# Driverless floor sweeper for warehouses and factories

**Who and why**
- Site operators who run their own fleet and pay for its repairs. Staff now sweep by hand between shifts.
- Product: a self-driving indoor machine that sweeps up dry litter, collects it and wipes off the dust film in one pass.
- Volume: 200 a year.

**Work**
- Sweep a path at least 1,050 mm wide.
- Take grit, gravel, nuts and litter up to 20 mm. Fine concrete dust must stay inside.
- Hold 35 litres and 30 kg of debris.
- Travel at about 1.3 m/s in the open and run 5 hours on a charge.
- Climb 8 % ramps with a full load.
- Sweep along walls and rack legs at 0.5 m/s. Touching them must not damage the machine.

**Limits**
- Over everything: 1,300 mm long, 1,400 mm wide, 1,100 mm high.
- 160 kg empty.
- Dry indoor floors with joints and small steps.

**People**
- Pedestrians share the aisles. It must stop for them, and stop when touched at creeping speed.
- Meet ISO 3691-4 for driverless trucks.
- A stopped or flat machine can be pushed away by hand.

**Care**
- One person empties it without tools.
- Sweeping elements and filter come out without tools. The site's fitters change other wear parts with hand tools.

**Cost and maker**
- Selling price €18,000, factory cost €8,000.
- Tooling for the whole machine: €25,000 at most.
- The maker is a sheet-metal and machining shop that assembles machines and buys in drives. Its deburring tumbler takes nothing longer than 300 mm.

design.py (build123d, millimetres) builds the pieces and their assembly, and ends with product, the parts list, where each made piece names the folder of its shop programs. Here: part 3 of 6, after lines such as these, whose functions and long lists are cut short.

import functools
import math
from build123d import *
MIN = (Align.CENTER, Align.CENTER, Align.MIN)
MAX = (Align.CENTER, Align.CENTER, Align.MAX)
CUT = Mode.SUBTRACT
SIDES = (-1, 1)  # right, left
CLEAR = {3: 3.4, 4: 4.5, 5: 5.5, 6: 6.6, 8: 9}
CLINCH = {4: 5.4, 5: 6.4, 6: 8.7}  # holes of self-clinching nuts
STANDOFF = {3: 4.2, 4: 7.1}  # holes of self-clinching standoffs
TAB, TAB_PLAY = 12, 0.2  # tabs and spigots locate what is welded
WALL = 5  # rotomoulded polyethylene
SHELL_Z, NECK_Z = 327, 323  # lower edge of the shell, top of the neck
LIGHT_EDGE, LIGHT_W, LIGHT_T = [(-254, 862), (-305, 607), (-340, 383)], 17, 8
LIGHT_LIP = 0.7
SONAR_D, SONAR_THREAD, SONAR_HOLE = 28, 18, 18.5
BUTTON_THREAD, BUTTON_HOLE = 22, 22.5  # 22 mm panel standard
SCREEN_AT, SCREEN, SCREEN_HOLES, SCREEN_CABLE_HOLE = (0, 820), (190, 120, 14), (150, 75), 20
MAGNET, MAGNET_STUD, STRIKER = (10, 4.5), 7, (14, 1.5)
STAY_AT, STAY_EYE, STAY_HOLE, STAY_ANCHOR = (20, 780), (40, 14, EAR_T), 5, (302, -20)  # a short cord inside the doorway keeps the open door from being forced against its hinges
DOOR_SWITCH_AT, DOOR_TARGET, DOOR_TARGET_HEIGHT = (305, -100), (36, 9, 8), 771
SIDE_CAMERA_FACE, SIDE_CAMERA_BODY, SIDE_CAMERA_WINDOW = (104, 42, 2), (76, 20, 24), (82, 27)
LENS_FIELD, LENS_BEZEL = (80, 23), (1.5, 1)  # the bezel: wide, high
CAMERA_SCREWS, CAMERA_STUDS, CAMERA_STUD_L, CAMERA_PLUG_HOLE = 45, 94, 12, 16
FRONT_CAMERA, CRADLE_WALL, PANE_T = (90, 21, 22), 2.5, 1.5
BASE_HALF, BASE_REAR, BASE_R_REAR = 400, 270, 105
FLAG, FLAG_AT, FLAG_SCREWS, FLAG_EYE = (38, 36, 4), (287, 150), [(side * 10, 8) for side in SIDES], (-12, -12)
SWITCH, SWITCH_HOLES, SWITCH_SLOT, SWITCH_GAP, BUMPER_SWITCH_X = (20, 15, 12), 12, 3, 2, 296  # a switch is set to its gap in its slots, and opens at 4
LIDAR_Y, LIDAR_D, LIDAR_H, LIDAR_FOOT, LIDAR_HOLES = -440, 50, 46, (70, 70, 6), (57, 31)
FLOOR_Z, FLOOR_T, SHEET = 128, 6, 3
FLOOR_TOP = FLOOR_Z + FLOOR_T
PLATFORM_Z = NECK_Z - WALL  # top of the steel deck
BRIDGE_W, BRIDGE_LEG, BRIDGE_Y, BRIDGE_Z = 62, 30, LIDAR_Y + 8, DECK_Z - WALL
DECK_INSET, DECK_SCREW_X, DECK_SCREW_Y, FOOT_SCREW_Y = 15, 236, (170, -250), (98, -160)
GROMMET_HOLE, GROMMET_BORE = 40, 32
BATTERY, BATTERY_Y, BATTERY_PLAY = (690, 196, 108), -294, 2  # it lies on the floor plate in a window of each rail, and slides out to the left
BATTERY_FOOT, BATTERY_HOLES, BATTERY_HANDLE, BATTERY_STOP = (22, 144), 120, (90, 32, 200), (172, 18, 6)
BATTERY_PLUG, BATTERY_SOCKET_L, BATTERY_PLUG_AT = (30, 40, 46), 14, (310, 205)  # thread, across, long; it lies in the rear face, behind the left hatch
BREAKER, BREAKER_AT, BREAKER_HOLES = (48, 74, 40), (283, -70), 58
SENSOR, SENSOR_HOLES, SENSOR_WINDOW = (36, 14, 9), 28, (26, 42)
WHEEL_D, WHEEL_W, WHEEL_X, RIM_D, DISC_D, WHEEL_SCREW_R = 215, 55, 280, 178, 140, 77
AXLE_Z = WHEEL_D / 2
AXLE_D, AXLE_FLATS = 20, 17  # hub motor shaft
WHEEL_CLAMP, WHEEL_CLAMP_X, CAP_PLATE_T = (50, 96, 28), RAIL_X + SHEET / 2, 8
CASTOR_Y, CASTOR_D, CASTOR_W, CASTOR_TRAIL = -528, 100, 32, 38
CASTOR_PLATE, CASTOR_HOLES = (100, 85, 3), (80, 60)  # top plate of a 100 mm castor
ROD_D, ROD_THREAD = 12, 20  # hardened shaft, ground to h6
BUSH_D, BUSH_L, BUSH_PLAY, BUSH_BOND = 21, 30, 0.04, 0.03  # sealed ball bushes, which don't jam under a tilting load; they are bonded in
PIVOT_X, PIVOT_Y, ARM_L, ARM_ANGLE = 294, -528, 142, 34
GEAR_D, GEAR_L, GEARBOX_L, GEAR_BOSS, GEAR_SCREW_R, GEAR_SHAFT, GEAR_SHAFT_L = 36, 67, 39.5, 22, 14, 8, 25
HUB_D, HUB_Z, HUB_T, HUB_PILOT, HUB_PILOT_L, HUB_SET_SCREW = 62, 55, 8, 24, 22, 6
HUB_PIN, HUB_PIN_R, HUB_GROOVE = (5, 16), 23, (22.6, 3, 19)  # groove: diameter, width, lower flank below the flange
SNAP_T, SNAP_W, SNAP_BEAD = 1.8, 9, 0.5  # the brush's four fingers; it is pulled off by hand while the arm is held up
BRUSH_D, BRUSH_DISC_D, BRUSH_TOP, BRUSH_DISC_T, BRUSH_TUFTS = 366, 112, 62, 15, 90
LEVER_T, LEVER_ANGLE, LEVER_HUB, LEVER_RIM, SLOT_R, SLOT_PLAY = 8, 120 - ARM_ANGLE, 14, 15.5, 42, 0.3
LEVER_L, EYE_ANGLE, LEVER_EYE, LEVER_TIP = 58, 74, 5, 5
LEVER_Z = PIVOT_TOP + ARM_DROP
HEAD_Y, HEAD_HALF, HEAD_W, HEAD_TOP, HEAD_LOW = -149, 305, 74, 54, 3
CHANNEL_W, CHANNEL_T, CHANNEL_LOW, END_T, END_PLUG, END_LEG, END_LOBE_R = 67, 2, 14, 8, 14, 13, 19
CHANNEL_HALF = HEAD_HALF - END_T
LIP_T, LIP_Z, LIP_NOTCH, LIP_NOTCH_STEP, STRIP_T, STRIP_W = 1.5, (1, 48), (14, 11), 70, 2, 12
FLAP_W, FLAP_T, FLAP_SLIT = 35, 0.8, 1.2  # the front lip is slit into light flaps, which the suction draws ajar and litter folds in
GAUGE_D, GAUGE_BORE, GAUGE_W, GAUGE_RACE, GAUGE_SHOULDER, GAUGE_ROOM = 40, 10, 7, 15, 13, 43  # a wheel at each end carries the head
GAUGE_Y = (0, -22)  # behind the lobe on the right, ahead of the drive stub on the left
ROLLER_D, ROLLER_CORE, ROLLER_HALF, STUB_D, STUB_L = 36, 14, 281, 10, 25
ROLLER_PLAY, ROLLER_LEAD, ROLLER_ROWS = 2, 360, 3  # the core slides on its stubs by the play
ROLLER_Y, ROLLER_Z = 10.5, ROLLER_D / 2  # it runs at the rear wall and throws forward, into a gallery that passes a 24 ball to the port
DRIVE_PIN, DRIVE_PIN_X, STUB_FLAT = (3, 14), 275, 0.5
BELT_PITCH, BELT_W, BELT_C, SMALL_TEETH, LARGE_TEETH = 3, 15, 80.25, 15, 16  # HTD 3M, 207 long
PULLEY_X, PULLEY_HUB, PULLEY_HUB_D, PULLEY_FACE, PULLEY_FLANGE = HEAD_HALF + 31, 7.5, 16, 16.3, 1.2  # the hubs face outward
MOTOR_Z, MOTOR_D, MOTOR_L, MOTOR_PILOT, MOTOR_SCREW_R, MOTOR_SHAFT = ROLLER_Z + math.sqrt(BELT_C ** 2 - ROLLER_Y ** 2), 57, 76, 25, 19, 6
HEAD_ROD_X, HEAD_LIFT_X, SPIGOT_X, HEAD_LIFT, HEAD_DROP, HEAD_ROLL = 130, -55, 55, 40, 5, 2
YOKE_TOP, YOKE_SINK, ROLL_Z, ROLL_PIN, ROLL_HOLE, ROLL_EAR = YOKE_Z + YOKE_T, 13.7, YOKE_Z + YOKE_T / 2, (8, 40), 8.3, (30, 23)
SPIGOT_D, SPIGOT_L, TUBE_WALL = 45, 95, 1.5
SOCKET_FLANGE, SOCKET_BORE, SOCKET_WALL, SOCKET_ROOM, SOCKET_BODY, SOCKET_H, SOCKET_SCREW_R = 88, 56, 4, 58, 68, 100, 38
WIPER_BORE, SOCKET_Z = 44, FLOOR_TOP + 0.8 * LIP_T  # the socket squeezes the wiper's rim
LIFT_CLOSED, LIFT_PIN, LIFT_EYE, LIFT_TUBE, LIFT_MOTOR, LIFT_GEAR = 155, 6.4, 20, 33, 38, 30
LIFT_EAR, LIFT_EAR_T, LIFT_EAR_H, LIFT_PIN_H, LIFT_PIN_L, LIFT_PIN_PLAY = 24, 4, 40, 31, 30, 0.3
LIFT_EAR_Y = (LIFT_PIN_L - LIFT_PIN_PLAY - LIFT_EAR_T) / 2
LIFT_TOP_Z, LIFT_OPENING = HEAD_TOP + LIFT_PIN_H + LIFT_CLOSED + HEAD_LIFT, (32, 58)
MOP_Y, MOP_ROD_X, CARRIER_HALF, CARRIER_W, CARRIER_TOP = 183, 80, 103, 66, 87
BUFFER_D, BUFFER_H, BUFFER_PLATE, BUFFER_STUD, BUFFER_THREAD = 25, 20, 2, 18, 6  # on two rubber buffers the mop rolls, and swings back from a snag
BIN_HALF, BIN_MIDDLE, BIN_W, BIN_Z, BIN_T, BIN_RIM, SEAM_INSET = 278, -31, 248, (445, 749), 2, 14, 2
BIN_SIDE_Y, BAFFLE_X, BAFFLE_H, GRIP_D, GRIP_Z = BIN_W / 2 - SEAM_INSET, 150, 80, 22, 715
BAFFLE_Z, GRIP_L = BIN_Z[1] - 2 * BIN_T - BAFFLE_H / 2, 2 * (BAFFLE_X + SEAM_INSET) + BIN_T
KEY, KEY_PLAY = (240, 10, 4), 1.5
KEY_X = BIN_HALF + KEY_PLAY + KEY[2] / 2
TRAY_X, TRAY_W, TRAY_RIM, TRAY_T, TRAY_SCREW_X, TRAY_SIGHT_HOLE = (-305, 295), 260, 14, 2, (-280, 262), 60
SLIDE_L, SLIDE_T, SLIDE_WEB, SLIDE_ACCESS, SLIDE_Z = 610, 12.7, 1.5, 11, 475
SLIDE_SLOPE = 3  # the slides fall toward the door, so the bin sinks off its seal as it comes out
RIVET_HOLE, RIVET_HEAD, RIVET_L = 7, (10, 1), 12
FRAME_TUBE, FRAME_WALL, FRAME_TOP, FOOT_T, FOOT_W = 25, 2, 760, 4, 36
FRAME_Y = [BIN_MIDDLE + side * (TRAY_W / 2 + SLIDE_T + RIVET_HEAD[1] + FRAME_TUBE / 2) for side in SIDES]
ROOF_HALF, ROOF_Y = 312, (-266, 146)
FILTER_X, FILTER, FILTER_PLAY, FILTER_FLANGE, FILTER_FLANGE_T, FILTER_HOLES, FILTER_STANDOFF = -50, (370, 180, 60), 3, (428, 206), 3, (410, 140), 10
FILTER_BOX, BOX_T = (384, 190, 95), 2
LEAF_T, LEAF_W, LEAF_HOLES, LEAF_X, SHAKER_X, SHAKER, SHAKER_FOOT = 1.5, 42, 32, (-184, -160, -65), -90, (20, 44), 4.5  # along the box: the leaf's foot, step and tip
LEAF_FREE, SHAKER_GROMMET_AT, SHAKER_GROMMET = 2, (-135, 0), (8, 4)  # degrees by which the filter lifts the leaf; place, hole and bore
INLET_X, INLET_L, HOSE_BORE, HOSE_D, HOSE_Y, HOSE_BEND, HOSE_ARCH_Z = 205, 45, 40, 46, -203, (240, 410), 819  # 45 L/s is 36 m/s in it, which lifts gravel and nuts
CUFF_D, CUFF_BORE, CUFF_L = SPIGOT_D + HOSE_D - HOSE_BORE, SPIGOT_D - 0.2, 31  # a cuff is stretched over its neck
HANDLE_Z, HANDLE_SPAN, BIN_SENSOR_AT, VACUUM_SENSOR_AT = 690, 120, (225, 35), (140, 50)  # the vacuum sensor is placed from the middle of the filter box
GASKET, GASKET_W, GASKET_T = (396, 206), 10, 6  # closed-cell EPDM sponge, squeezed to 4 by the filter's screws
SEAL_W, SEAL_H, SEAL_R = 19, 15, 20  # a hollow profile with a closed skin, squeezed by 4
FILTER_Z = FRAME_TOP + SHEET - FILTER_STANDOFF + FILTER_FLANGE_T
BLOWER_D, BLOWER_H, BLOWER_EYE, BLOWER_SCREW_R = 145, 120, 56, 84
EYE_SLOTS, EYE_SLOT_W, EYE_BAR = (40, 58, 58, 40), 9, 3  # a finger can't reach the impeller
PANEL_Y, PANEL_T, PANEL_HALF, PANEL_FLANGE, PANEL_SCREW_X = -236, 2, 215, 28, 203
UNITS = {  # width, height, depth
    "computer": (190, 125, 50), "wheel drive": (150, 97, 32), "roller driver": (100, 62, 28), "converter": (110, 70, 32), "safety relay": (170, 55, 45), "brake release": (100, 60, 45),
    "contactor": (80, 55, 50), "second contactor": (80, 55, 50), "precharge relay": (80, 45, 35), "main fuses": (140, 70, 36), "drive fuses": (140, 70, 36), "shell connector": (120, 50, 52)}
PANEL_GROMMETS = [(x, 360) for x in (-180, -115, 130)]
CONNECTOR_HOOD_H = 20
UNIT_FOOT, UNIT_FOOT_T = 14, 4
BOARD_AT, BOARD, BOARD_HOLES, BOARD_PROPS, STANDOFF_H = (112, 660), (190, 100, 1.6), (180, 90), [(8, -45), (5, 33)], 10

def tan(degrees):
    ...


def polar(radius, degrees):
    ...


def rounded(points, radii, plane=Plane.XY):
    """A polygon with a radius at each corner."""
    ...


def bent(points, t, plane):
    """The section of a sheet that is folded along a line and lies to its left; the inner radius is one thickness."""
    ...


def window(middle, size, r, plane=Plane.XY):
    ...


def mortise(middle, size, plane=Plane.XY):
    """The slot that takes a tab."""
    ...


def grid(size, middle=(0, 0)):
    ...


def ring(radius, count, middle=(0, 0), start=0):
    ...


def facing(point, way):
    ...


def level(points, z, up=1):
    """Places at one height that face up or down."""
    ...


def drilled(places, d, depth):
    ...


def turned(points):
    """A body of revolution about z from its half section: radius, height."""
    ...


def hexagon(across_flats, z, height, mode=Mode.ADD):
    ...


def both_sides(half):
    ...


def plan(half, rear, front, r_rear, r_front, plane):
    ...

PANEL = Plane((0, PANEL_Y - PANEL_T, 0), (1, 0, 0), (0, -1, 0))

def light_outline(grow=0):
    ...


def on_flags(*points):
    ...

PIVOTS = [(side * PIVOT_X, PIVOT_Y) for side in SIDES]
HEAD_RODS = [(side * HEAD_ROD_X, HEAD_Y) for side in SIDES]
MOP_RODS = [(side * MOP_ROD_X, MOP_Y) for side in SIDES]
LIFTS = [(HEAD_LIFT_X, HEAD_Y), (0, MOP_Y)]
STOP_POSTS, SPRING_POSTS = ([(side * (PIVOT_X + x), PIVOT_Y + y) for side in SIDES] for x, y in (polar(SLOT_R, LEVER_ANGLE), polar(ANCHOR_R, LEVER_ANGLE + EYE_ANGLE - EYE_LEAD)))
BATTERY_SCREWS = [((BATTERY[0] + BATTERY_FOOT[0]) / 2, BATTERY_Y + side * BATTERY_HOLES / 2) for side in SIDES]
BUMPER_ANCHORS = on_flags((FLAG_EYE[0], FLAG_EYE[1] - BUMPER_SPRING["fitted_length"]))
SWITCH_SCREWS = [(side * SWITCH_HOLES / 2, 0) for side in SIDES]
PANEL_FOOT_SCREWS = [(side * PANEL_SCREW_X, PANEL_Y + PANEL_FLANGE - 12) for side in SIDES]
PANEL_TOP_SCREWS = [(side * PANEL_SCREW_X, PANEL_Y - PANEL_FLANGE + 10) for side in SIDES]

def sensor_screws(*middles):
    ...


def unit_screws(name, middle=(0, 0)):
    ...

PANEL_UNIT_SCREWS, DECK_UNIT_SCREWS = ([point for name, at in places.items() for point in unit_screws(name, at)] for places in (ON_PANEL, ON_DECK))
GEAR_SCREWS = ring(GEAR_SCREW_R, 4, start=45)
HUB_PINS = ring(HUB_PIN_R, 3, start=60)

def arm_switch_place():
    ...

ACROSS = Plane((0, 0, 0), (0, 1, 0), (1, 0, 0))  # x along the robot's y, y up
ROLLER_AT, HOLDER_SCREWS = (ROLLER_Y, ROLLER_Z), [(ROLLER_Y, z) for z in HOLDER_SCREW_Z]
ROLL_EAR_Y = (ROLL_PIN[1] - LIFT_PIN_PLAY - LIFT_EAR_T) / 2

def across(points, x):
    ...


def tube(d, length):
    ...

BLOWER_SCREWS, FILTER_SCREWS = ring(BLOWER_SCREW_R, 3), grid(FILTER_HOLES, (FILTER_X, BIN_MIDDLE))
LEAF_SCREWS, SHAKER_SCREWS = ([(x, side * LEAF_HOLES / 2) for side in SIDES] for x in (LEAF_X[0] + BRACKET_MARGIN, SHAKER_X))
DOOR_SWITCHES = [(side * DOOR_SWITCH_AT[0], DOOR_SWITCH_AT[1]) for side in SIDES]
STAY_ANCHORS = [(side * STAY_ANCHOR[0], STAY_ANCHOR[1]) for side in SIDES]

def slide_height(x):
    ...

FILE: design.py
def make_bin_tray():
    """Carries the bin between two keys. If the bin is missing, its sensor sees through the hole."""
    low, near, far = BIN_Z[0] - TRAY_T, BIN_MIDDLE - TRAY_W / 2, BIN_MIDDLE + TRAY_W / 2
    wall = [(x, low) for x in TRAY_X] + [(x, slide_height(x) + TRAY_RIM) for x in reversed(TRAY_X)]
    with BuildPart() as tray:
        extrude(bent([(near, FRAME_TOP), (near, low), (far, low), (far, FRAME_TOP)], TRAY_T, Plane.YZ), BASE_HALF, both=True)
        extrude(rounded(wall, (0, 0, 12, 12), Plane.XZ), TRAY_W, both=True, mode=Mode.INTERSECT)
        extrude([mortise(at, (KEY[2], TAB), Plane.XY.offset(low)) for at in grid((2 * KEY_X, 2 * KEY[0] / 3), (0, BIN_MIDDLE))], TRAY_T, mode=CUT)
        drilled([facing((x, far, slide_height(x)), (0, 1, 0)) for x in TRAY_SCREW_X], CLINCH[4], TRAY_W)
        drilled(level([BIN_SENSOR_AT], BIN_Z[0]), TRAY_SIGHT_HOLE, TRAY_T)
    return tray.part


def make_bin_key():
    length, height, thick = KEY
    with BuildPart() as key:
        extrude(rounded(both_sides([(length / 2, 0), (length / 2, height)]), (0, 5, 5, 0)), thick / 2, both=True)
        with Locations(*[(side * length / 3, 0) for side in SIDES]):
            Box(TAB, 2 * TRAY_T, thick)
    return key.part


def make_blower_plate():
    """The bin's lid, which stays in the robot with the filter and the inlet."""
    switch_screws = [(x, y + side * SENSOR_HOLES / 2) for x, y in DOOR_SWITCHES for side in SIDES]
    with BuildPart() as plate:
        extrude(plan(ROOF_HALF, *reversed(ROOF_Y), 12, 12, Plane.XY), SHEET)
        extrude(window((FILTER_X, BIN_MIDDLE), [size + FILTER_PLAY for size in FILTER[:2]], 8), SHEET, mode=CUT)
        for d, points in ((SPIGOT_D - 2 * TUBE_WALL, [(INLET_X, BIN_MIDDLE)]), (CUFF_D + 5, [(SPIGOT_X, HOSE_Y)]), (STANDOFF[4], FILTER_SCREWS), (CLEAR[5], PANEL_TOP_SCREWS), (STAY_HOLE, STAY_ANCHORS),
                          (8, [BIN_SENSOR_AT]), (3, sensor_screws(BIN_SENSOR_AT) + switch_screws)):
            drilled(level(points, SHEET), d, SHEET)
    return plate.part


def make_filter_box():
    """The clean side of the filter, seam welded on the plate; the blower stands on it."""
    length, width, height = FILTER_BOX
    with BuildPart() as box:
        extrude(bent(both_sides([(width / 2, 0), (width / 2, height)]), BOX_T, Plane.YZ), length / 2, both=True)
        extrude([window((0, (k - 1.5) * (EYE_SLOT_W + EYE_BAR)), (slot, EYE_SLOT_W), EYE_SLOT_W / 2, Plane.XY.offset(height)) for k, slot in enumerate(EYE_SLOTS)], -BOX_T, mode=CUT)
        for d, points in ((5, BLOWER_SCREWS), (CLEAR[3], LEAF_SCREWS), (SHAKER_GROMMET[0], [SHAKER_GROMMET_AT]), (4, [VACUUM_SENSOR_AT]), (3, sensor_screws(VACUUM_SENSOR_AT))):
            drilled(level(points, height), d, BOX_T)
    return box.part


def make_filter_box_end():
    half, height = FILTER_BOX[1] / 2 - BOX_T, FILTER_BOX[2] - BOX_T
    with BuildPart() as end:
        extrude(rounded(both_sides([(half, 0), (half, height)]), (0, BOX_T + 0.5, BOX_T + 0.5, 0)), BOX_T / 2, both=True)
    return end.part


def leaf_height():
    return FILTER_Z + FILTER[2] - FRAME_TOP - SHEET


def make_shaker_leaf():
    """Hangs in the filter box and presses on the pleats; its motor beats the dust off them into the bin."""
    (foot, step, tip), top, low = LEAF_X, FILTER_BOX[2] - BOX_T - LEAF_T, leaf_height()
    with BuildPart() as leaf:
        extrude(bent([(foot, top), (step, top), (step, low), (tip, low)], LEAF_T, Plane.XZ), LEAF_W / 2, both=True)
        fillet([edge for edge in leaf.edges() if abs(edge.length - LEAF_T) < 1e-6], 3)
        drilled(level(LEAF_SCREWS, top + LEAF_T) + level(SHAKER_SCREWS, low + LEAF_T), 3, LEAF_T)
    return leaf.part


def make_filter_gasket():
    with BuildPart() as gasket:
        extrude(window((0, 0), GASKET, GASKET_W + 4), GASKET_T)
        extrude(window((0, 0), [size - 2 * GASKET_W for size in GASKET], 4), GASKET_T, mode=CUT)
    return gasket.part


def handle_places():
    return [facing((x, y, HANDLE_Z), (x, 0, 0)) for x, y in grid((2 * BIN_HALF, HANDLE_SPAN), (0, BIN_MIDDLE))]


def make_bin():
    """Bottom and ends of an open tub, which is poured out over either end."""
    lip = BIN_Z[1] - BIN_T
    with BuildPart() as tub:
        extrude(bent(both_sides([(BIN_T - BIN_HALF - BIN_RIM, lip), (-BIN_HALF, lip), (-BIN_HALF, BIN_Z[0])]), BIN_T, Plane.XZ.offset(-BIN_MIDDLE)), BIN_W / 2, both=True)
        drilled(handle_places(), CLEAR[6], BIN_T)
    return tub.part

def make_bin_side():
    """Seam welded between the ends; the seal lies on its flange."""
    with BuildPart() as side:
        extrude(bent([(BIN_SIDE_Y, BIN_Z[0] + BIN_T), (BIN_SIDE_Y, BIN_Z[1]), (BIN_SIDE_Y - BIN_RIM, BIN_Z[1])], BIN_T, Plane.YZ), BIN_HALF - BIN_T, both=True)
        fillet(side.edges().filter_by(Axis.Y).group_by(Axis.Z)[0], BIN_T + 0.5)
        extrude([mortise((end * BAFFLE_X, BAFFLE_Z), (BIN_T, TAB), Plane.XZ) for end in SIDES], BIN_W, both=True, mode=CUT)
    return side.part


def make_bin_baffle():
    """Turns the air down before it reaches the filter, and props the sides against the suction."""
    with BuildPart() as baffle:
        extrude(window((0, 0), (2 * (BIN_SIDE_Y - BIN_T), BAFFLE_H), 2), BIN_T / 2, both=True)
        Box(2 * BIN_SIDE_Y, TAB, BIN_T)
        with Locations((0, GRIP_Z - BAFFLE_Z)):
            Hole((GRIP_D + TAB_PLAY) / 2)
    return baffle.part


def make_bin_grip():
    """Lies over the bin's centre of mass, and lifts it off the tray."""
    return tube(GRIP_D, GRIP_L)


# ---------------------------------------------------------------- electronics
BOARD_SCREWS = [(BOARD_AT[0] + x, BOARD_AT[1] + z) for x, z in grid(BOARD_HOLES) + BOARD_PROPS]


def on_panel(points, out=0):
    return [PANEL.location * Pos(x, z, out) for x, z in points]


def make_electronics_panel():
    front = PANEL_Y - PANEL_T
    with BuildPart() as panel:
        extrude(bent([(PANEL_Y - PANEL_FLANGE, FRAME_TOP - PANEL_T), (front, FRAME_TOP - PANEL_T), (front, PLATFORM_Z), (PANEL_Y + PANEL_FLANGE, PLATFORM_Z)], PANEL_T, Plane.YZ), PANEL_HALF, both=True)
        for d, points in ((CLINCH[4], PANEL_UNIT_SCREWS), (STANDOFF[3], BOARD_SCREWS), (GROMMET_HOLE, PANEL_GROMMETS)):
            drilled(on_panel(points), d, PANEL_T)
        drilled(level(PANEL_FOOT_SCREWS, PLATFORM_Z + PANEL_T), CLEAR[5], PANEL_T)
        drilled(level(PANEL_TOP_SCREWS, FRAME_TOP), CLINCH[5], PANEL_T)
    return panel.part


def make_control_board():
    with BuildPart() as board:
        extrude(window((0, 0), BOARD[:2], 3), BOARD[2])
        drilled(level(grid(BOARD_HOLES) + BOARD_PROPS, BOARD[2]), 3.2, BOARD[2])
    return board.part


# ---------------------------------------------------------------- standard parts
@functools.cache
def cap_screw(d, length):
    head, key = {3: (5.5, 2.5), 4: (7, 3), 5: (8.5, 4), 6: (10, 5), 8: (13, 6)}[d]
    with BuildPart() as screw:
        turned([(0, -length), (0.4 * d, -length), (d / 2, 0.1 * d - length), (d / 2, 0), (head / 2, 0), (head / 2, 0.9 * d), (head / 2 - 0.1 * d, d), (0, d)])
        hexagon(key, d, -0.55 * d, CUT)
    return screw.part


def hexagon_screw(size, length, flats, high):
    with BuildPart() as screw:
        hexagon(flats, 0, high)
        Cylinder(size / 2, length, align=MAX)
    return screw.part


@functools.cache
def button_screw(d, length):
    head, key = {3: (5.7, 2), 4: (7.6, 2.5), 5: (9.5, 3), 6: (10.5, 4)}[d]
    with BuildPart() as screw:
        turned([(0, -length), (0.4 * d, -length), (d / 2, 0.1 * d - length), (d / 2, 0), (head / 2, 0), (head / 2, 0.1 * d), (0.42 * head, 0.3 * d), (0.25 * head, 0.55 * d), (0, 0.55 * d)])
        hexagon(key, 0.55 * d, -0.33 * d, CUT)
    return screw.part


@functools.cache
def sunk_screw(d, length):
    with BuildPart() as screw:
        turned([(0, -length), (0.4 * d, -length), (d / 2, 0.1 * d - length), (d / 2, -0.62 * d), (1.12 * d, 0), (0, 0)])
        hexagon(2 * d / 3, 0, -0.37 * d, CUT)
    return screw.part


@functools.cache
def tapping_screw(d, length):
    with BuildPart() as screw:
        turned([(0, -length), (0.1 * d, -length), (d / 2, 0.8 * d - length), (d / 2, 0), (0.95 * d, 0), (0.95 * d, 0.48 * d), (0.64 * d, 0.83 * d), (0, 0.83 * d)])
    return screw.part


@functools.cache
def set_screw(d, length):
    with BuildPart() as screw:
        turned([(0, -length), (0.38 * d, -length), (d / 2, 0.12 * d - length), (d / 2, 0), (0, 0)])
        hexagon(d / 2, 0, -0.4 * length, CUT)
    return screw.part


def shoulder_screw(d, length):
    thread, tail, head, high, key = {6: (5, 9.5, 10, 4.5, 3), 8: (6, 11, 13, 5.5, 4), 10: (8, 13, 16, 7, 5)}[d]
    with BuildPart() as screw:
        turned([(0, -tail), (thread / 2, -tail), (thread / 2, 0), (d / 2, 0), (d / 2, length), (head / 2, length), (head / 2, length + high), (0, length + high)])
        hexagon(key, length + high, -0.55 * high, CUT)
    return screw.part


def clinch_nut(d):
    body, high = {4: (7.9, 2), 5: (8.7, 2), 6: (11, 4)}[d]
    with BuildPart() as nut:
        turned([(d / 2, -0.9), (CLINCH[d] / 2, -0.9), (CLINCH[d] / 2, 0), (body / 2, 0), (body / 2, high), (d / 2, high)])
    return nut.part


def make_pot_magnet():
    with BuildPart() as magnet:
        Cylinder(MAGNET[0] / 2, MAGNET[1], align=MAX)
        Cylinder(1.5, MAGNET_STUD, align=MIN)
    return magnet.part


@functools.cache
def lock_nut(d):
    flats, body, high = {3: (5.5, 2.4, 4), 5: (8, 4.7, 6.2), 6: (10, 5.2, 7), 8: (13, 6.8, 9.2)}[d]
    with BuildPart() as nut:
        hexagon(flats, 0, body)
        Cylinder(0.47 * flats, high, align=MIN)
        Hole(d / 2)
    return nut.part


def panel_nut(d):
    with BuildPart() as nut:
        hexagon(d + 5, 0, 4)
        Hole(d / 2)
    return nut.part


@functools.cache
def washer(bore, outside, thickness):
    with BuildPart() as piece:
        Cylinder(outside / 2, thickness, align=MIN)
        if bore:
            Hole(bore / 2)
    return piece.part


def insert(d, length):
    with BuildPart() as piece:
        Cylinder((d + 1) / 2, length, align=MAX)
        Hole(d / 2)
    return piece.part


def make_rivet_nut():
    """Drawn without the fold that setting gives it"""
    body, (head, high) = RIVET_HOLE / 2, RIVET_HEAD
    with BuildPart() as nut:
        turned([(2.5, -RIVET_L), (body - 0.4, -RIVET_L), (body, 0.4 - RIVET_L), (body, 0), (head / 2, 0), (head / 2, high), (2.8, high), (2.8, -6.5), (2.5, -6.5)])
    return nut.part


def make_thumb_screw():
    with BuildPart() as screw:
        turned([(0, -12), (2, -12), (2.5, -11.5), (2.5, 0), (5, 0), (5, 7.5), (10, 7.5), (10, 11.5), (0, 11.5)])
    return screw.part


def make_flat_thumb_screw():
    with BuildPart() as screw:
        turned([(0, -8), (1.6, -8), (2, -7.6), (2, 0), (8, 0), (8, 3.5), (0, 3.5)])
    return screw.part


def make_bush():
    """With the two grooves for retaining rings, and a seal a little inside each end."""
    r, bore = BUSH_D / 2, (ROD_D + BUSH_PLAY) / 2
    end = [(bore, 0.63), (8.7, 0.63), (8.7, 0), (r - 0.42, 0), (r, 0.42), (r, 3.5), (r - 0.5, 3.5), (r - 0.5, 4.8), (r, 4.8)]
    with BuildPart() as bush:
        turned(end + [(radius, BUSH_L - z) for radius, z in reversed(end)])
    return bush.part


def make_buffer_nut():
    r, bush = BUFFER_D / 2 - 0.3, BUFFER_THREAD + 1
    with BuildPart() as plate:
        turned([(radius, BUFFER_H - depth) for radius, depth in ((3, 0), (r, 0), (r, BUFFER_PLATE), (4.68, BUFFER_PLATE), (4.68, bush), (0, bush), (0, BUFFER_THREAD), (3, BUFFER_THREAD))])
    return plate.part


def make_buffer():
    with BuildPart() as rubber:
        with Locations((0, 0, BUFFER_H / 2)):
            Cylinder(BUFFER_D / 2, BUFFER_H - 2 * BUFFER_PLATE)
        drilled(level([(0, 0)], BUFFER_H), 9.4, BUFFER_THREAD + 1)
    return rubber.part


def make_buffer_stud():
    r = BUFFER_D / 2 - 0.3
    with BuildPart() as plate:
        turned([(0, -BUFFER_STUD), (2.28, -BUFFER_STUD), (3, 0.72 - BUFFER_STUD), (3, 0), (r, 0), (r, BUFFER_PLATE), (0, BUFFER_PLATE)])
    return plate.part


def grommet(hole, bore, sheet):
    r, flange = hole / 2, hole / 2 + (4 if hole > 20 else 2.5)
    with BuildPart() as piece:
        turned([(bore / 2, 2), (flange, 2), (flange, 0), (r, 0), (r, -sheet), (r + 0.7, -sheet), (r - 0.5, -sheet - 2), (bore / 2, -sheet - 2)])
    return piece.part


# ---------------------------------------------------------------- bought units: wheels
WHEEL_SCREWS = ring(WHEEL_SCREW_R, 6, start=12)
SHAFT_IN, SHAFT_SHOULDER = WHEEL_CLAMP_X - WHEEL_CLAMP[0] / 2 - WHEEL_X, WHEEL_CLAMP_X + WHEEL_CLAMP[0] / 2 - WHEEL_X


def make_hub_stator():
    """Shaft, windings, encoder and brake; z runs outward from the middle of the tyre."""
    with BuildPart() as stator:
        turned([(4, SHAFT_IN), (AXLE_D / 2, SHAFT_IN), (AXLE_D / 2, SHAFT_SHOULDER), (15, SHAFT_SHOULDER), (15, -16), (72, -16), (72, 16), (0, 16), (0, -30), (4, -30)])
        with Locations(*[(0, side * (AXLE_FLATS + AXLE_D) / 2, SHAFT_IN) for side in SIDES]):
            Box(2 * AXLE_D, AXLE_D, SHAFT_SHOULDER - SHAFT_IN, align=MIN, mode=CUT)
    return stator.part


def make_hub_rotor():
    face, r, disc = WHEEL_W / 2 - 3, RIM_D / 2, DISC_D / 2
    with BuildPart() as rotor:
        turned([(15.05, -face), (r, -face), (r, face), (disc + 1, face), (disc - 3, face + 3), (0, face + 3), (0, 16.5), (73, 16.5), (73, -16.5), (15.05, -16.5)])
        drilled(level(WHEEL_SCREWS, face), 9, 4)
        drilled(level(WHEEL_SCREWS, face), 4, 12.5)
    return rotor.part


def make_tyre():
    half = WHEEL_W / 2
    with BuildPart() as tyre:
        revolve(rounded([(RIM_D / 2, -half), (WHEEL_D / 2, -half), (WHEEL_D / 2, half), (RIM_D / 2, half)], (1, 8, 8, 1), Plane.XZ), Axis.Z)
    return tyre.part


CASTOR_AXLE = Location((0, CASTOR_TRAIL, CASTOR_D / 2 - FLOOR_Z), (0, 90, 0))


def make_castor_plate():
    with BuildPart() as plate:
        extrude(window((0, 0), CASTOR_PLATE[:2], 7.5), -CASTOR_PLATE[2])
        drilled(level(grid(CASTOR_HOLES), 0), CLEAR[8], CASTOR_PLATE[2])
        turned([(0, -3), (23, -3), (29, -7.5), (6, -7.5), (6, -15.7), (9, -15.7), (6, -18.7), (0, -18.7)])  # upper race and king pin
    return plate.part


def make_castor_fork():
    axle = CASTOR_D / 2 - FLOOR_Z
    with BuildPart() as fork:
        extrude(bent([(24.5, -FLOOR_Z), (24.5, -13), (-24.5, -13), (-24.5, -FLOOR_Z)], 2.5, Plane.XZ), CASTOR_D, both=True)
        extrude(rounded([(-32, -13), (32, -13), (CASTOR_TRAIL + 16, axle - 13), (CASTOR_TRAIL - 8, axle - 13), (-32, -23)], (0, 0, 11, 11, 0), Plane.YZ), CASTOR_D, both=True, mode=Mode.INTERSECT)
        turned([(0, -13), (32, -13), (29, -7.6), (0, -7.6)])  # lower race
        drilled(level([(0, 0)], 0), 12.2, 20)
        with Locations(CASTOR_AXLE):
            Cylinder(5, 49)
        with Locations(*[CASTOR_AXLE * Pos(Z=side * 27.5) for side in SIDES]):
            Cylinder(8.5, 6)
    return fork.part


def make_castor_wheel():
    r, half = CASTOR_D / 2, CASTOR_W / 2
    with BuildPart() as wheel:
        side = [(5.1, 21.8), (11, 21.8), (11, 7), (33, 7), (33, half - 2), (38, half - 2), (38, half), (r, half)]
        revolve(rounded(side + [(x, -z) for x, z in reversed(side)], [0] * 7 + [5, 5] + [0] * 7, Plane.XZ), Axis.Z)
    return wheel.part


# ---------------------------------------------------------------- bought units: drives and brushes
def make_brush_motor():
    with BuildPart() as motor:
        turned([(GEAR_SHAFT / 2 + 0.05, -2.5), (GEAR_BOSS / 2, -2.5), (GEAR_BOSS / 2, 0), (GEAR_D / 2, 0), (GEAR_D / 2, GEARBOX_L), (GEAR_D / 2 - 0.5, GEARBOX_L), (GEAR_D / 2 - 0.5, GEAR_L - 1), (GEAR_D / 2 - 2, GEAR_L), (0, GEAR_L), (0, 15), (GEAR_SHAFT / 2 + 0.05, 15)])
        drilled(level(GEAR_SCREWS, 0, -1), 3, 8)
    return motor.part


def motor_shaft(d, length, inside, flat):
    with BuildPart() as shaft:
        with Locations((0, 0, inside)):
            Cylinder(d / 2, length + inside, align=MAX)
        if flat:
            with Locations((d - 1, 0, -length)):
                Box(d, d, flat, align=MIN, mode=CUT)
    return shaft.part


def make_side_brush():
    """The tufts are drawn as one fluted skirt"""
    r, disc, low = BRUSH_D / 2, BRUSH_DISC_D / 2, BRUSH_TOP - BRUSH_DISC_T
    bore, bead, ledge = HUB_PILOT / 2 + 0.2, HUB_PILOT / 2 - SNAP_BEAD, HUB_Z - HUB_GROOVE[2]

    def tufts(radius, z):
        return rounded([polar(radius * (1 - 0.012 * (k % 2)), 180 * k / BRUSH_TUFTS) for k in range(2 * BRUSH_TUFTS)], 0, Plane.XY.offset(z))
    with BuildPart() as fingers:
        turned([(bore, low), (bore, ledge + 2.2), (bead, ledge + 0.9), (bead, ledge + SNAP_BEAD), (bore, ledge - 0.2), (bore + SNAP_T, ledge - 0.2), (bore + SNAP_T, low)])
        with GridLocations(HUB_PILOT + SNAP_W, HUB_PILOT + SNAP_W, 2, 2):
            Box(HUB_PILOT, HUB_PILOT, low, align=MIN, mode=CUT)
    with BuildPart() as brush:
        loft([tufts(r, 3), tufts(disc, BRUSH_TOP - 5)], ruled=True)
        turned([(0, 0), (r - 7, 0), (r - 3, 3), (0, 3)])
        Cone(r - 22, disc - 8, low, align=MIN, mode=CUT)
        revolve(rounded([(0, low), (disc - 1, low), (disc - 1, BRUSH_TOP), (0, BRUSH_TOP)], (0, 0, 4.5, 0), Plane.XZ), Axis.Z)
        drilled(level([(0, 0)], BRUSH_TOP), HUB_D + 1, BRUSH_TOP - HUB_Z)
        drilled(level([(0, 0)], BRUSH_TOP), 2 * bore, BRUSH_DISC_T)
        drilled(level(HUB_PINS, BRUSH_TOP), CLEAR[5], BRUSH_DISC_T)
        add(fingers.part)
    return brush.part


def make_roller():
    """A core tube with a slot for the drive pin at one end. Its rows of tufts wind both ways from the port, and screw the dirt toward it.
    They are drawn as ribs, as short as the floor bends them"""
    half, row = ROLLER_HALF - ROLLER_PLAY / 2, [(ROLLER_CORE / 2 - 0.5, -14), (ROLLER_D / 2, -6), (ROLLER_D / 2, 6), (ROLLER_CORE / 2 - 0.5, 14)]
    port = Plane.XY.offset(SPIGOT_X)
    tufts = rounded([polar(radius, 360 * k / ROLLER_ROWS + angle) for k in range(ROLLER_ROWS) for radius, angle in row], 0, port)
    short, long = (Solid.extrude_linear_with_rotation(tufts, port.origin, (0, 0, length), -360 * length / ROLLER_LEAD) for length in (half - 10 - SPIGOT_X, half - 10 + SPIGOT_X))
    with BuildPart() as roller:
        Cylinder(ROLLER_CORE / 2, 2 * half)
        add(short)
        add(long.mirror(port))
        Hole(STUB_D / 2)
        with Locations((0, 0, half)):
            Box(2 * ROLLER_CORE, DRIVE_PIN[0] + 0.1, ROLLER_HALF - DRIVE_PIN_X + 3, align=MAX, mode=CUT)
    return roller.part


def make_gauge_wheel():
    """The outer ring with its tyre."""
    with BuildPart() as wheel:
        Cylinder(GAUGE_D / 2, GAUGE_W, align=MIN)
        fillet(wheel.edges().filter_by(GeomType.CIRCLE), 1.5)
        Hole(GAUGE_RACE / 2 + 0.05)
    return wheel.part


def make_roller_motor():
    """Its face lies on z = 0 and the shaft points down."""
    with BuildPart() as motor:
        turned([(MOTOR_SHAFT / 2 + 0.05, -2), (MOTOR_PILOT / 2, -2), (MOTOR_PILOT / 2, 0), (MOTOR_D / 2, 0), (MOTOR_D / 2, MOTOR_L - 3), (MOTOR_D / 2 - 3, MOTOR_L), (0, MOTOR_L), (0, 40), (MOTOR_SHAFT / 2 + 0.05, 40)])
        drilled(level(ring(MOTOR_SCREW_R, 4, start=45), 0, -1), 4, 8)
    return motor.part


def pitch_radius(teeth):
    return teeth * BELT_PITCH / (2 * math.pi)


def pulley(teeth, bore, screw, flange):
    """HTD 3M, with a set screw in its hub; only the motor's has flanges that stand out."""
    hub, rim, top = PULLEY_HUB_D / 2, pitch_radius(teeth) - 0.4, PULLEY_HUB + PULLEY_FACE + 2 * PULLEY_FLANGE
    with BuildPart() as wheel:
        turned([(bore / 2, 0), (hub, 0), (hub, PULLEY_HUB), (rim, PULLEY_HUB), (rim, top), (bore / 2, top)])
        if flange:
            for z in (PULLEY_HUB, top - PULLEY_FLANGE):
                turned([(rim, z), (rim + flange, z), (rim + flange, z + PULLEY_FLANGE), (rim, z + PULLEY_FLANGE)])
        with Locations(*level(ring(rim - 0.3, teeth), PULLEY_HUB + PULLEY_FLANGE)):
            Cylinder(0.95, PULLEY_FACE, align=MIN, mode=CUT)
        drilled([facing((hub, 0, PULLEY_HUB / 2), (1, 0, 0))], screw, hub)
    return wheel.part


def make_belt():
    """Drawn by its back and its tooth roots"""
    def outline(grow):
        large, small = pitch_radius(LARGE_TEETH) + grow, pitch_radius(SMALL_TEETH) + grow
        turn = math.degrees(math.asin((large - small) / BELT_C))
        (a, b), (c, d) = polar(large, turn), polar(small, turn)
        return Face(Wire([Edge.make_three_point_arc((-a, b), (0, -large), (a, b)), Edge.make_line((a, b), (c, BELT_C + d)), Edge.make_three_point_arc((c, BELT_C + d), (0, BELT_C + small), (-c, BELT_C + d)), Edge.make_line((-c, BELT_C + d), (-a, b))]))
    with BuildPart() as belt:
        extrude(outline(0.8), BELT_W / 2, both=True)
        extrude(outline(-0.38), BELT_W, both=True, mode=CUT)
    return belt.part


def make_lift_housing():
    """Gearbox, motor and tube; it hangs from its eye at the origin."""
    low = -LIFT_EYE / 2 - 4
    with BuildPart() as housing:
        extrude(window((-LIFT_MOTOR / 2, 0), (2 * LIFT_MOTOR + 6, LIFT_MOTOR + 6), LIFT_MOTOR / 2 + 3, Plane.XY.offset(low)), -LIFT_GEAR)
        extrude(rounded([(-LIFT_EYE / 2, low), (LIFT_EYE / 2, low), (LIFT_EYE / 2, LIFT_EYE / 2), (-LIFT_EYE / 2, LIFT_EYE / 2)], (0, 0, LIFT_EYE / 2, LIFT_EYE / 2), Plane.XZ), LIFT_EYE / 2, both=True)
        with Locations((0, 0, low - LIFT_GEAR)):
            Cylinder(LIFT_TUBE / 2, LIFT_CLOSED - LIFT_GEAR - 31, align=MAX)
            Cylinder(LIFT_EYE / 2 + 0.15, LIFT_CLOSED, align=MAX, mode=CUT)
        with Locations((-LIFT_MOTOR, 0, low - LIFT_GEAR)):
            Cylinder(LIFT_MOTOR / 2 - 2, 58, align=MAX)
        drilled([facing((0, LIFT_EYE, 0), (0, 1, 0))], LIFT_PIN, 2 * LIFT_EYE)
    return housing.part


def make_lift_rod():
    with BuildPart() as rod:
        with Locations((0, 0, -LIFT_EYE / 2)):
            Cylinder(LIFT_EYE / 2, LIFT_CLOSED - LIFT_GEAR - 4, align=MIN)
        chamfer(rod.edges().group_by(Axis.Z)[0], 2)
        drilled([facing((0, LIFT_EYE, 0), (0, 1, 0))], LIFT_PIN, 2 * LIFT_EYE)
    return rod.part


# ---------------------------------------------------------------- bought units: dust path
def make_blower_housing():
    r = BLOWER_D / 2
    with BuildPart() as housing:
        turned([(BLOWER_EYE / 2, 0), (r, 0), (r, 48), (r - 8, 56), (46, 56), (46, BLOWER_H - 6), (40, BLOWER_H), (0, BLOWER_H), (0, 90), (5.05, 90), (5.05, 44), (r - 3, 44), (r - 3, 3), (BLOWER_EYE / 2, 3)])
        with PolarLocations(BLOWER_SCREW_R - 3, 3):
            Box(20, 18, 3, align=MIN)
        drilled(level(ring(BLOWER_SCREW_R, 3), 3), CLEAR[5], 3)
        with Locations((0, 0, 24)), PolarLocations(r, 18, 10):  # the air leaves all round
            Box(12, 10, 28, mode=CUT)
    return housing.part


def make_impeller():
    with BuildPart() as impeller:
        turned([(0, 30), (60, 30), (60, 32), (5, 32), (5, 88), (0, 88)])
        with Locations((0, 0, 8)), PolarLocations(43, 9):
            Box(36, 1.5, 22, rotation=(0, 0, 35), align=MIN)
    return impeller.part


def make_filter():
    """Pleated polyester in a frame with a flange on its dirty side; it has three times as many pleats"""
    width, depth, height = FILTER
    with BuildPart() as cassette:
        extrude(window((0, 0), FILTER_FLANGE, GASKET_W + 4), FILTER_FLANGE_T)
        drilled(level(grid(FILTER_HOLES), FILTER_FLANGE_T), STANDOFF[4] + 0.9, FILTER_FLANGE_T)
        extrude(window((0, 0), (width, depth), 8), -height)
        extrude(window((0, 0), (width - 8, depth - 8), 5, Plane.XY.offset(FILTER_FLANGE_T)), -14, mode=CUT)
        for start, step in ((-12, -1), (-height, 1)):
            extrude([rounded([(x - 5, start), (x + 5, start), (x, start + step * (height - 16))], 0, Plane.XZ) for x in (14 * k + 3.5 * step for k in range(-12, 13))], depth / 2 - 8, both=True, mode=CUT)
    return cassette.part


def make_shaker():
    d, length = SHAKER
    with BuildPart() as shaker:
        extrude(window((0, 0), (length, LEAF_W - 2), 3), SHAKER_FOOT)
        extrude(rounded(both_sides([(d / 2, 0), (d / 2, SHAKER_FOOT + d)]), (0, d / 2, d / 2, 0), Plane.YZ), length / 2, both=True)
        drilled(level([(0, side * LEAF_HOLES / 2) for side in SIDES], SHAKER_FOOT), CLEAR[3], SHAKER_FOOT)
    return shaker.part


def make_bin_seal():
    """Drawn without its hollow"""
    half_x, half_y = BIN_HALF + BIN_RIM / 2, BIN_SIDE_Y - BIN_RIM / 2
    with BuildPart() as seal:
        section = rounded(both_sides([(SEAL_W / 2, 0), (SEAL_W / 2, -SEAL_H)]), (0, 8, 8, 0), Plane((half_x, 0, 0), (1, 0, 0), (0, -1, 0)))
        sweep(section, window((0, 0), (2 * half_x, 2 * half_y), SEAL_R).wire())
    return seal.part


def make_hose():
    """With a cuff at each end; drawn smooth, without its wire helix"""
    start, end, (low, high) = Vector(SPIGOT_X, HEAD_Y, SOCKET_Z + SOCKET_H), Vector(INLET_X, BIN_MIDDLE, FRAME_TOP + SHEET + INLET_L), HOSE_BEND
    up, middle = Vector(0, 0, 1), Vector(SPIGOT_X, (HEAD_Y + HOSE_Y) / 2, (low + high) / 2)
    near, far = Vector(SPIGOT_X, HOSE_Y, HOSE_ARCH_Z), Vector(INLET_X, BIN_MIDDLE, HOSE_ARCH_Z)
    with BuildPart() as cuff:
        turned([(CUFF_BORE / 2, -CUFF_L), (CUFF_D / 2, -CUFF_L), (CUFF_D / 2, 1), (CUFF_BORE / 2, 4)])
    with BuildPart() as hose:
        with BuildLine() as way:
            Line(start, (SPIGOT_X, HEAD_Y, low))
            TangentArc((SPIGOT_X, HEAD_Y, low), middle, tangent=up)
            TangentArc((SPIGOT_X, HOSE_Y, high), middle, tangent=-up)
            Line((SPIGOT_X, HOSE_Y, high), near)
            TangentArc(near, far, tangent=up)
            Line(far, end)
        with BuildSketch(Plane(start)):
            Circle(HOSE_D / 2)
            Circle(HOSE_BORE / 2, mode=CUT)
        sweep(path=way.wire())
        with Locations(facing(start, up), facing(end, up)):
            add(cuff.part)
    return hose.part


def make_hose_clip():
    with BuildPart() as clip:
        Cylinder(CUFF_D / 2 + 0.7, 9)
        with Locations((CUFF_D / 2 + 4, 0, 0)):  # the worm in its housing
            Cylinder(4.2, 22, rotation=(90, 0, 0))
        Hole(CUFF_D / 2 - 0.1)
    return clip.part


def make_bin_handle():
    half = HANDLE_SPAN / 2
    with BuildPart() as handle:
        with BuildLine(Plane.XZ) as bow:
            FilletPolyline((-half, 0), (-half, 28), (half, 28), (half, 0), radius=12)
        with BuildSketch(Plane((-half, 0, 0))):
            Circle(5)
        sweep(path=bow.wire())
        drilled(level([(side * half, 0) for side in SIDES], 0, -1), 6, 12)
    return handle.part


RAIL_SCREWS, TRAY_SCREWS = ([(-x / math.cos(math.radians(SLIDE_SLOPE)), 0) for x in places] for places in ((DECK_SCREW_X, -DECK_SCREW_X), TRAY_SCREW_X))


def slide_rail(section, at_posts, at_tray):
    """One of a slide's three rails, with its balls drawn as part of it; it opens toward +x, and z runs from the posts to the tray"""
    with BuildPart() as rail:
        extrude(rounded(both_sides(section), 0, Plane.YZ), SLIDE_L / 2, both=True)
        drilled(level(RAIL_SCREWS, SLIDE_T), at_posts, SLIDE_T)
        drilled(level(TRAY_SCREWS, SLIDE_T), at_tray, SLIDE_T)
    return rail.part


def make_fixed_rail():
    return slide_rail([(25.5, 0), (25.5, 11), (22, 11), (22, 9.5), (24, 9.5), (24, SLIDE_WEB)], CLEAR[5], SLIDE_ACCESS)


def make_middle_rail():
    return slide_rail([(20, 4.5), (20, SLIDE_WEB + 0.05), (23.95, SLIDE_WEB + 0.05), (23.95, 9.45), (19, 9.45), (19, 11.5), (15, 11.5), (15, 10), (17, 10), (17, 6)], SLIDE_ACCESS, SLIDE_ACCESS)


def make_tray_rail():
    with BuildPart() as rail:
        add(slide_rail([(12, 9.2), (12, 6.05), (16.95, 6.05), (16.95, 9.95), (14, 9.95), (14, SLIDE_T)], SLIDE_ACCESS, CLEAR[4]))
        extrude(window((SLIDE_L / 2, 0), (16, 14), 4, Plane.XY.offset(SLIDE_T)), -3)  # the lever that frees it, shut and open
    return rail.part


# ---------------------------------------------------------------- bought units: electrics
def battery_socket():
    return facing((BATTERY_PLUG_AT[0], BATTERY_Y + BATTERY[1] / 2, BATTERY_PLUG_AT[1]), (0, 1, 0))


def make_battery():
    (width, depth, height), (span, reach, z) = BATTERY, BATTERY_HANDLE
    with BuildPart() as battery:
        with BuildSketch(Plane((width / 2, BATTERY_Y, z))):
            RectangleRounded(2 * reach, span + 16, 12)
            RectangleRounded(2 * reach - 16, span, 4, mode=CUT)
        extrude(amount=6, both=True)
        extrude(window((BATTERY_Y, FLOOR_TOP + height / 2), (depth, height), 5, Plane.YZ), width / 2, both=True)
        extrude(window((0, BATTERY_Y), (width + 2 * BATTERY_FOOT[0], BATTERY_FOOT[1]), 8, Plane.XY.offset(FLOOR_TOP)), SHEET)
        drilled(level(BATTERY_SCREWS, FLOOR_TOP + SHEET), CLEAR[6] + 1, SHEET)
        drilled([battery_socket()], BATTERY_PLUG[0], BATTERY_SOCKET_L)
    return battery.part


def make_battery_plug():
    thread, across, length = BATTERY_PLUG
    with BuildPart() as plug:
        turned([(0, -12), (thread / 2, -12), (thread / 2, 0), (across / 2, 0), (across / 2, length - 2), (across / 2 - 2, length), (0, length)])
        Hole(thread / 2 - 2)  # for the leads
    return plug.part


def make_breaker():
    width, length, height = BREAKER
    with BuildPart() as breaker:
        extrude(window((0, 0), (width, length), 6), 4)
        extrude(window((0, 0), (width, BREAKER_HOLES - 14), 4), height - 8)
        Box(10, 24, height, align=MIN)
        drilled(level([(0, side * BREAKER_HOLES / 2) for side in SIDES], 4), CLEAR[5], 4)
    return breaker.part


def cased_unit(name, fins=0):
    """A unit on two feet, with its sockets along the lower edge of its front."""
    width, height, depth = UNITS[name]
    body = width - 2 * UNIT_FOOT
    with BuildPart() as unit:
        extrude(window((0, 0), (width, height), 3), UNIT_FOOT_T)
        extrude(window((0, 0), (body, height), 3), depth)
        drilled(level(unit_screws(name), UNIT_FOOT_T), CLEAR[4], UNIT_FOOT_T)
        with Locations((0, 12 - height / 2, depth)):
            Box(body - 8, 14, 3, align=MAX, mode=CUT)
        if fins:
            with Locations((0, 14, depth)), GridLocations((body - 10) / fins, 0, fins, 1):
                Box(4, height - 26, 8, align=MAX, mode=CUT)
    return unit.part


def make_shell_connector():
    """The socket on its feet and the hood that is latched onto it are drawn as one"""
    width, height, depth = UNITS["shell connector"]
    body = width - 2 * UNIT_FOOT
    with BuildPart() as connector:
        extrude(window((0, 0), (width, height - 20), 3), UNIT_FOOT_T)
        extrude(window((0, 0), (body, height), 5), depth)
        extrude(window((0, 0), (body - 4, height - 8), 4), depth + CONNECTOR_HOOD_H)
        extrude([window((side * body / 2, 0), (6, 20), 2, Plane.XY.offset(depth - 12)) for side in SIDES], 18)  # latches
        drilled(level(unit_screws("shell connector"), UNIT_FOOT_T), CLEAR[4], UNIT_FOOT_T)
    return connector.part


def make_lidar():
    r, foot = LIDAR_D / 2, LIDAR_FOOT[2]
    with BuildPart() as lidar:
        extrude(window((0, 0), LIDAR_FOOT[:2], 6), foot)
        revolve(rounded([(0, 0), (r, 0), (r, 22), (r - 1.5, 23), (r - 2.5, LIDAR_H), (0, LIDAR_H)], (0, 0, 0, 0, 3, 0), Plane.XZ), Axis.Z)
        drilled(level(grid(LIDAR_HOLES, (0, BRIDGE_Y - LIDAR_Y)), foot), CLEAR[4], foot)
    return lidar.part


def make_sonar():
    r, thread = SONAR_D / 2, SONAR_THREAD / 2
    with BuildPart() as sonar:
        turned([(0, -30), (thread, -30), (thread, 0), (r, 0), (r, 2.5), (r - 2, 4.5), (8, 4.5), (8, 4), (0, 4)])
    return sonar.part


def make_side_camera():
    width, height, thick = SIDE_CAMERA_FACE
    with BuildPart() as camera:
        extrude(window((0, 0), (width, height), 1), thick)
        extrude(window((0, 0), SIDE_CAMERA_BODY[:2], 3), -SIDE_CAMERA_BODY[2])
        extrude(window((0, 0), [size + 2 * LENS_BEZEL[0] for size in LENS_FIELD], 2), thick + LENS_BEZEL[1])
        extrude(window((0, 0), LENS_FIELD, 1, Plane.XY.offset(thick - 1)), 1 + LENS_BEZEL[1], mode=CUT)
        drilled(level([(side * 22, 0) for side in SIDES], thick), 16, 3)  # lenses
        drilled(level([(side * 22, 0) for side in SIDES], thick), 6, 6)
        extrude(window((0, 0), (18, 18), 0, Plane.XY.offset(thick)), -4, taper=45, mode=CUT)  # projector
        with Locations(*[(side * CAMERA_STUDS / 2, 0) for side in SIDES]):
            Cylinder(1.5, CAMERA_STUD_L, align=MAX)
    return camera.part


def make_front_camera():
    width, height, depth = FRONT_CAMERA
    with BuildPart() as camera:
        extrude(window((0, 0), (width, height), 6), depth - 0.5)
        drilled(level([(x, 0) for x in (-28, 0, 28)], depth - 0.5), 11, 1.5)
        drilled(level([(side * CAMERA_SCREWS / 2, 0) for side in SIDES], 0, -1), 3, 7)
    return camera.part


def make_light_strip():
    with BuildPart() as strip:  # its soft lips snap over both faces of the wall
        extrude(light_outline(-LIGHT_LIP), WALL / 2, both=True)
        for side in SIDES:
            extrude(Pos(Z=side * WALL / 2) * light_outline(), side * (LIGHT_T - WALL) / 2)
    return strip.part


def make_door_switch():
    with BuildPart() as case:
        extrude(window((0, 0), SENSOR[:2], 2), SENSOR[2])
        drilled(level([(side * SENSOR_HOLES / 2, 0) for side in SIDES], SENSOR[2]), CLEAR[3], SENSOR[2])
    return case.part


def make_door_target():
    with BuildPart() as target:
        extrude(window((0, 0), DOOR_TARGET[:2], 2), DOOR_TARGET[2])
    return target.part

def make_sensor():
    """Its lens or port is in the face at the top."""
    with BuildPart() as sensor:
        add(make_door_switch())
        drilled(level([(0, 0)], SENSOR[2]), 8, 1)
    return sensor.part


def make_inductive_switch():
    """It looks along +y."""
    with BuildPart() as switch:
        extrude(window((0, 0), SWITCH[:2], 1.5), SWITCH[2])
        extrude([window(at, (CLEAR[3], CLEAR[3] + SWITCH_SLOT), CLEAR[3] / 2) for at in SWITCH_SCREWS], SWITCH[2], mode=CUT)
    return switch.part


def make_screen():
    with BuildPart() as screen:
        extrude(window((0, 0), SCREEN[:2], 8), SCREEN[2])
        extrude(window((0, 0), (155, 87), 1, Plane.XY.offset(SCREEN[2])), -0.6, mode=CUT)
        drilled(level(grid(SCREEN_HOLES), 0, -1), 4, 8)
    return screen.part


def panel_part(collar, rise, depth, hollow=0):
    """A button or socket for a 22 mm hole; its collar seats on z = 0."""
    with BuildPart() as body:
        turned([(0, -depth), (BUTTON_THREAD / 2, -depth), (BUTTON_THREAD / 2, 0), (collar / 2, 0), (collar / 2, rise - 1), (collar / 2 - 1, rise), (0, rise)])
        drilled(level([(0, 0)], rise), 16.2, hollow or 0.8)
    return body.part


def make_stop_head():
    with BuildPart() as head:
        revolve(rounded([(0, 1), (8, 1), (8, 16), (15, 16), (20, 24), (20, 35), (0, 35)], (0, 0, 0, 0, 0, 6, 0), Plane.XZ), Axis.Z)
    return head.part


if __name__ == "__main__":
    # ------------------------------------------------------------ places; the right one of a pair comes first
    HERE, FLIP = [Location()], Rot(X=180)

    def within(frames, places):
        return [frame * place for frame in frames for place in places]

    def shifted(frames, z, up=1):
        return within(frames, level([(0, 0)], z, up))

    def side_angle(side, degrees):
        return degrees if side > 0 else 180 - degrees

    wheels = [Plane((side * WHEEL_X, 0, AXLE_Z), (0, side, 0), (side, 0, 0)).location for side in SIDES]
    castor = level([(0, CASTOR_Y)], FLOOR_Z)
    arms = [Location((*at, 0), (0, 0, side_angle(side, -ARM_ANGLE))) for side, at in zip(SIDES, PIVOTS)]
    levers = [Location((*at, LEVER_Z + LEVER_T / 2), (0, 0, side_angle(side, LEVER_ANGLE))) * Rot(X=90 - 90 * side) for side, at in zip(SIDES, PIVOTS)]
    arm_switches = [lever * arm_switch_place() * Pos(Z=-LEVER_T * (side > 0)) * Rot(Y=90 + 90 * side) for side, lever in zip(SIDES, levers)]
    flag_eyes, flag_anchors = ([Vector(*at, NECK_Z + FLAG[2] / 2) for at in points] for points in (on_flags(FLAG_EYE), BUMPER_ANCHORS))
    lever_eyes = [(lever * Pos(polar(LEVER_L, EYE_ANGLE))).position for lever in levers]
    anchors = [Vector(*at, LEVER_Z + LEVER_T / 2) for at in SPRING_POSTS]
    spindles = within(arms, [Pos(ARM_L, 0)])
    head = Pos(0, HEAD_Y)
    head_ends = [head * Rot(Z=90 - 90 * side) * Pos(CHANNEL_HALF, 0) * ACROSS.location for side in SIDES]
    lips = [head * Rot(Z=turn) * Plane.XZ.offset(CHANNEL_W / 2).location for turn in (0, 180)]
    lifts = level(LIFTS, LIFT_TOP_Z)
    lift_feet = level(LIFTS[:1], HEAD_TOP) + level(LIFTS[1:], CARRIER_TOP)
    lift_pins = within(lifts + shifted(lift_feet, LIFT_PIN_H), [Rot(X=90)])
    ear_pair, roll_ears = ([Rot(X=90) * Pos(Z=side * y) for side in SIDES] for y in (LIFT_EAR_Y, ROLL_EAR_Y))
    roll_pin = [Pos(0, HEAD_Y + ROLL_PIN[1] / 2, ROLL_Z) * Rot(X=90)]
    gauge_wheels = [end * Pos(side * y, GAUGE_D / 2, (END_T - GAUGE_W) / 2) for side, end, y in zip(SIDES, head_ends, GAUGE_Y)]
    bearings = [end * Pos(side * ROLLER_Y, ROLLER_Z, -END_PLUG) for side, end in zip(SIDES, head_ends)]
    strips = [lip * Pos(Z=t) for lip, t in zip(lips, (FLAP_T, LIP_T))]
    pulleys = [head * place * FLIP for place in across([(0, MOTOR_Z), ROLLER_AT], PULLEY_X)]
    buffers = level(MOP_RODS, CARRIER_TOP + BUFFER_H, -1)
    guide_rods = level(HEAD_RODS, YOKE_TOP) + shifted(buffers, 0, -1)
    filter_box = level([(FILTER_X, BIN_MIDDLE)], FRAME_TOP + SHEET)
    blower = shifted(filter_box, FILTER_BOX[2])
    inlet = level([(INLET_X, BIN_MIDDLE)], FRAME_TOP + SHEET)
    posts = [Location((side * DECK_SCREW_X, y, PLATFORM_Z + FOOT_T), (0, 0, turn)) for side in SIDES for y, turn in zip(FRAME_Y, (0, 180))]
    outward = Vector(-1, 0, -tan(SLIDE_SLOPE)).normalized()
    slides = [Plane((0, BIN_MIDDLE + side * (TRAY_W / 2 + SLIDE_T), SLIDE_Z), outward, (0, -side, 0)).location for side in SIDES]
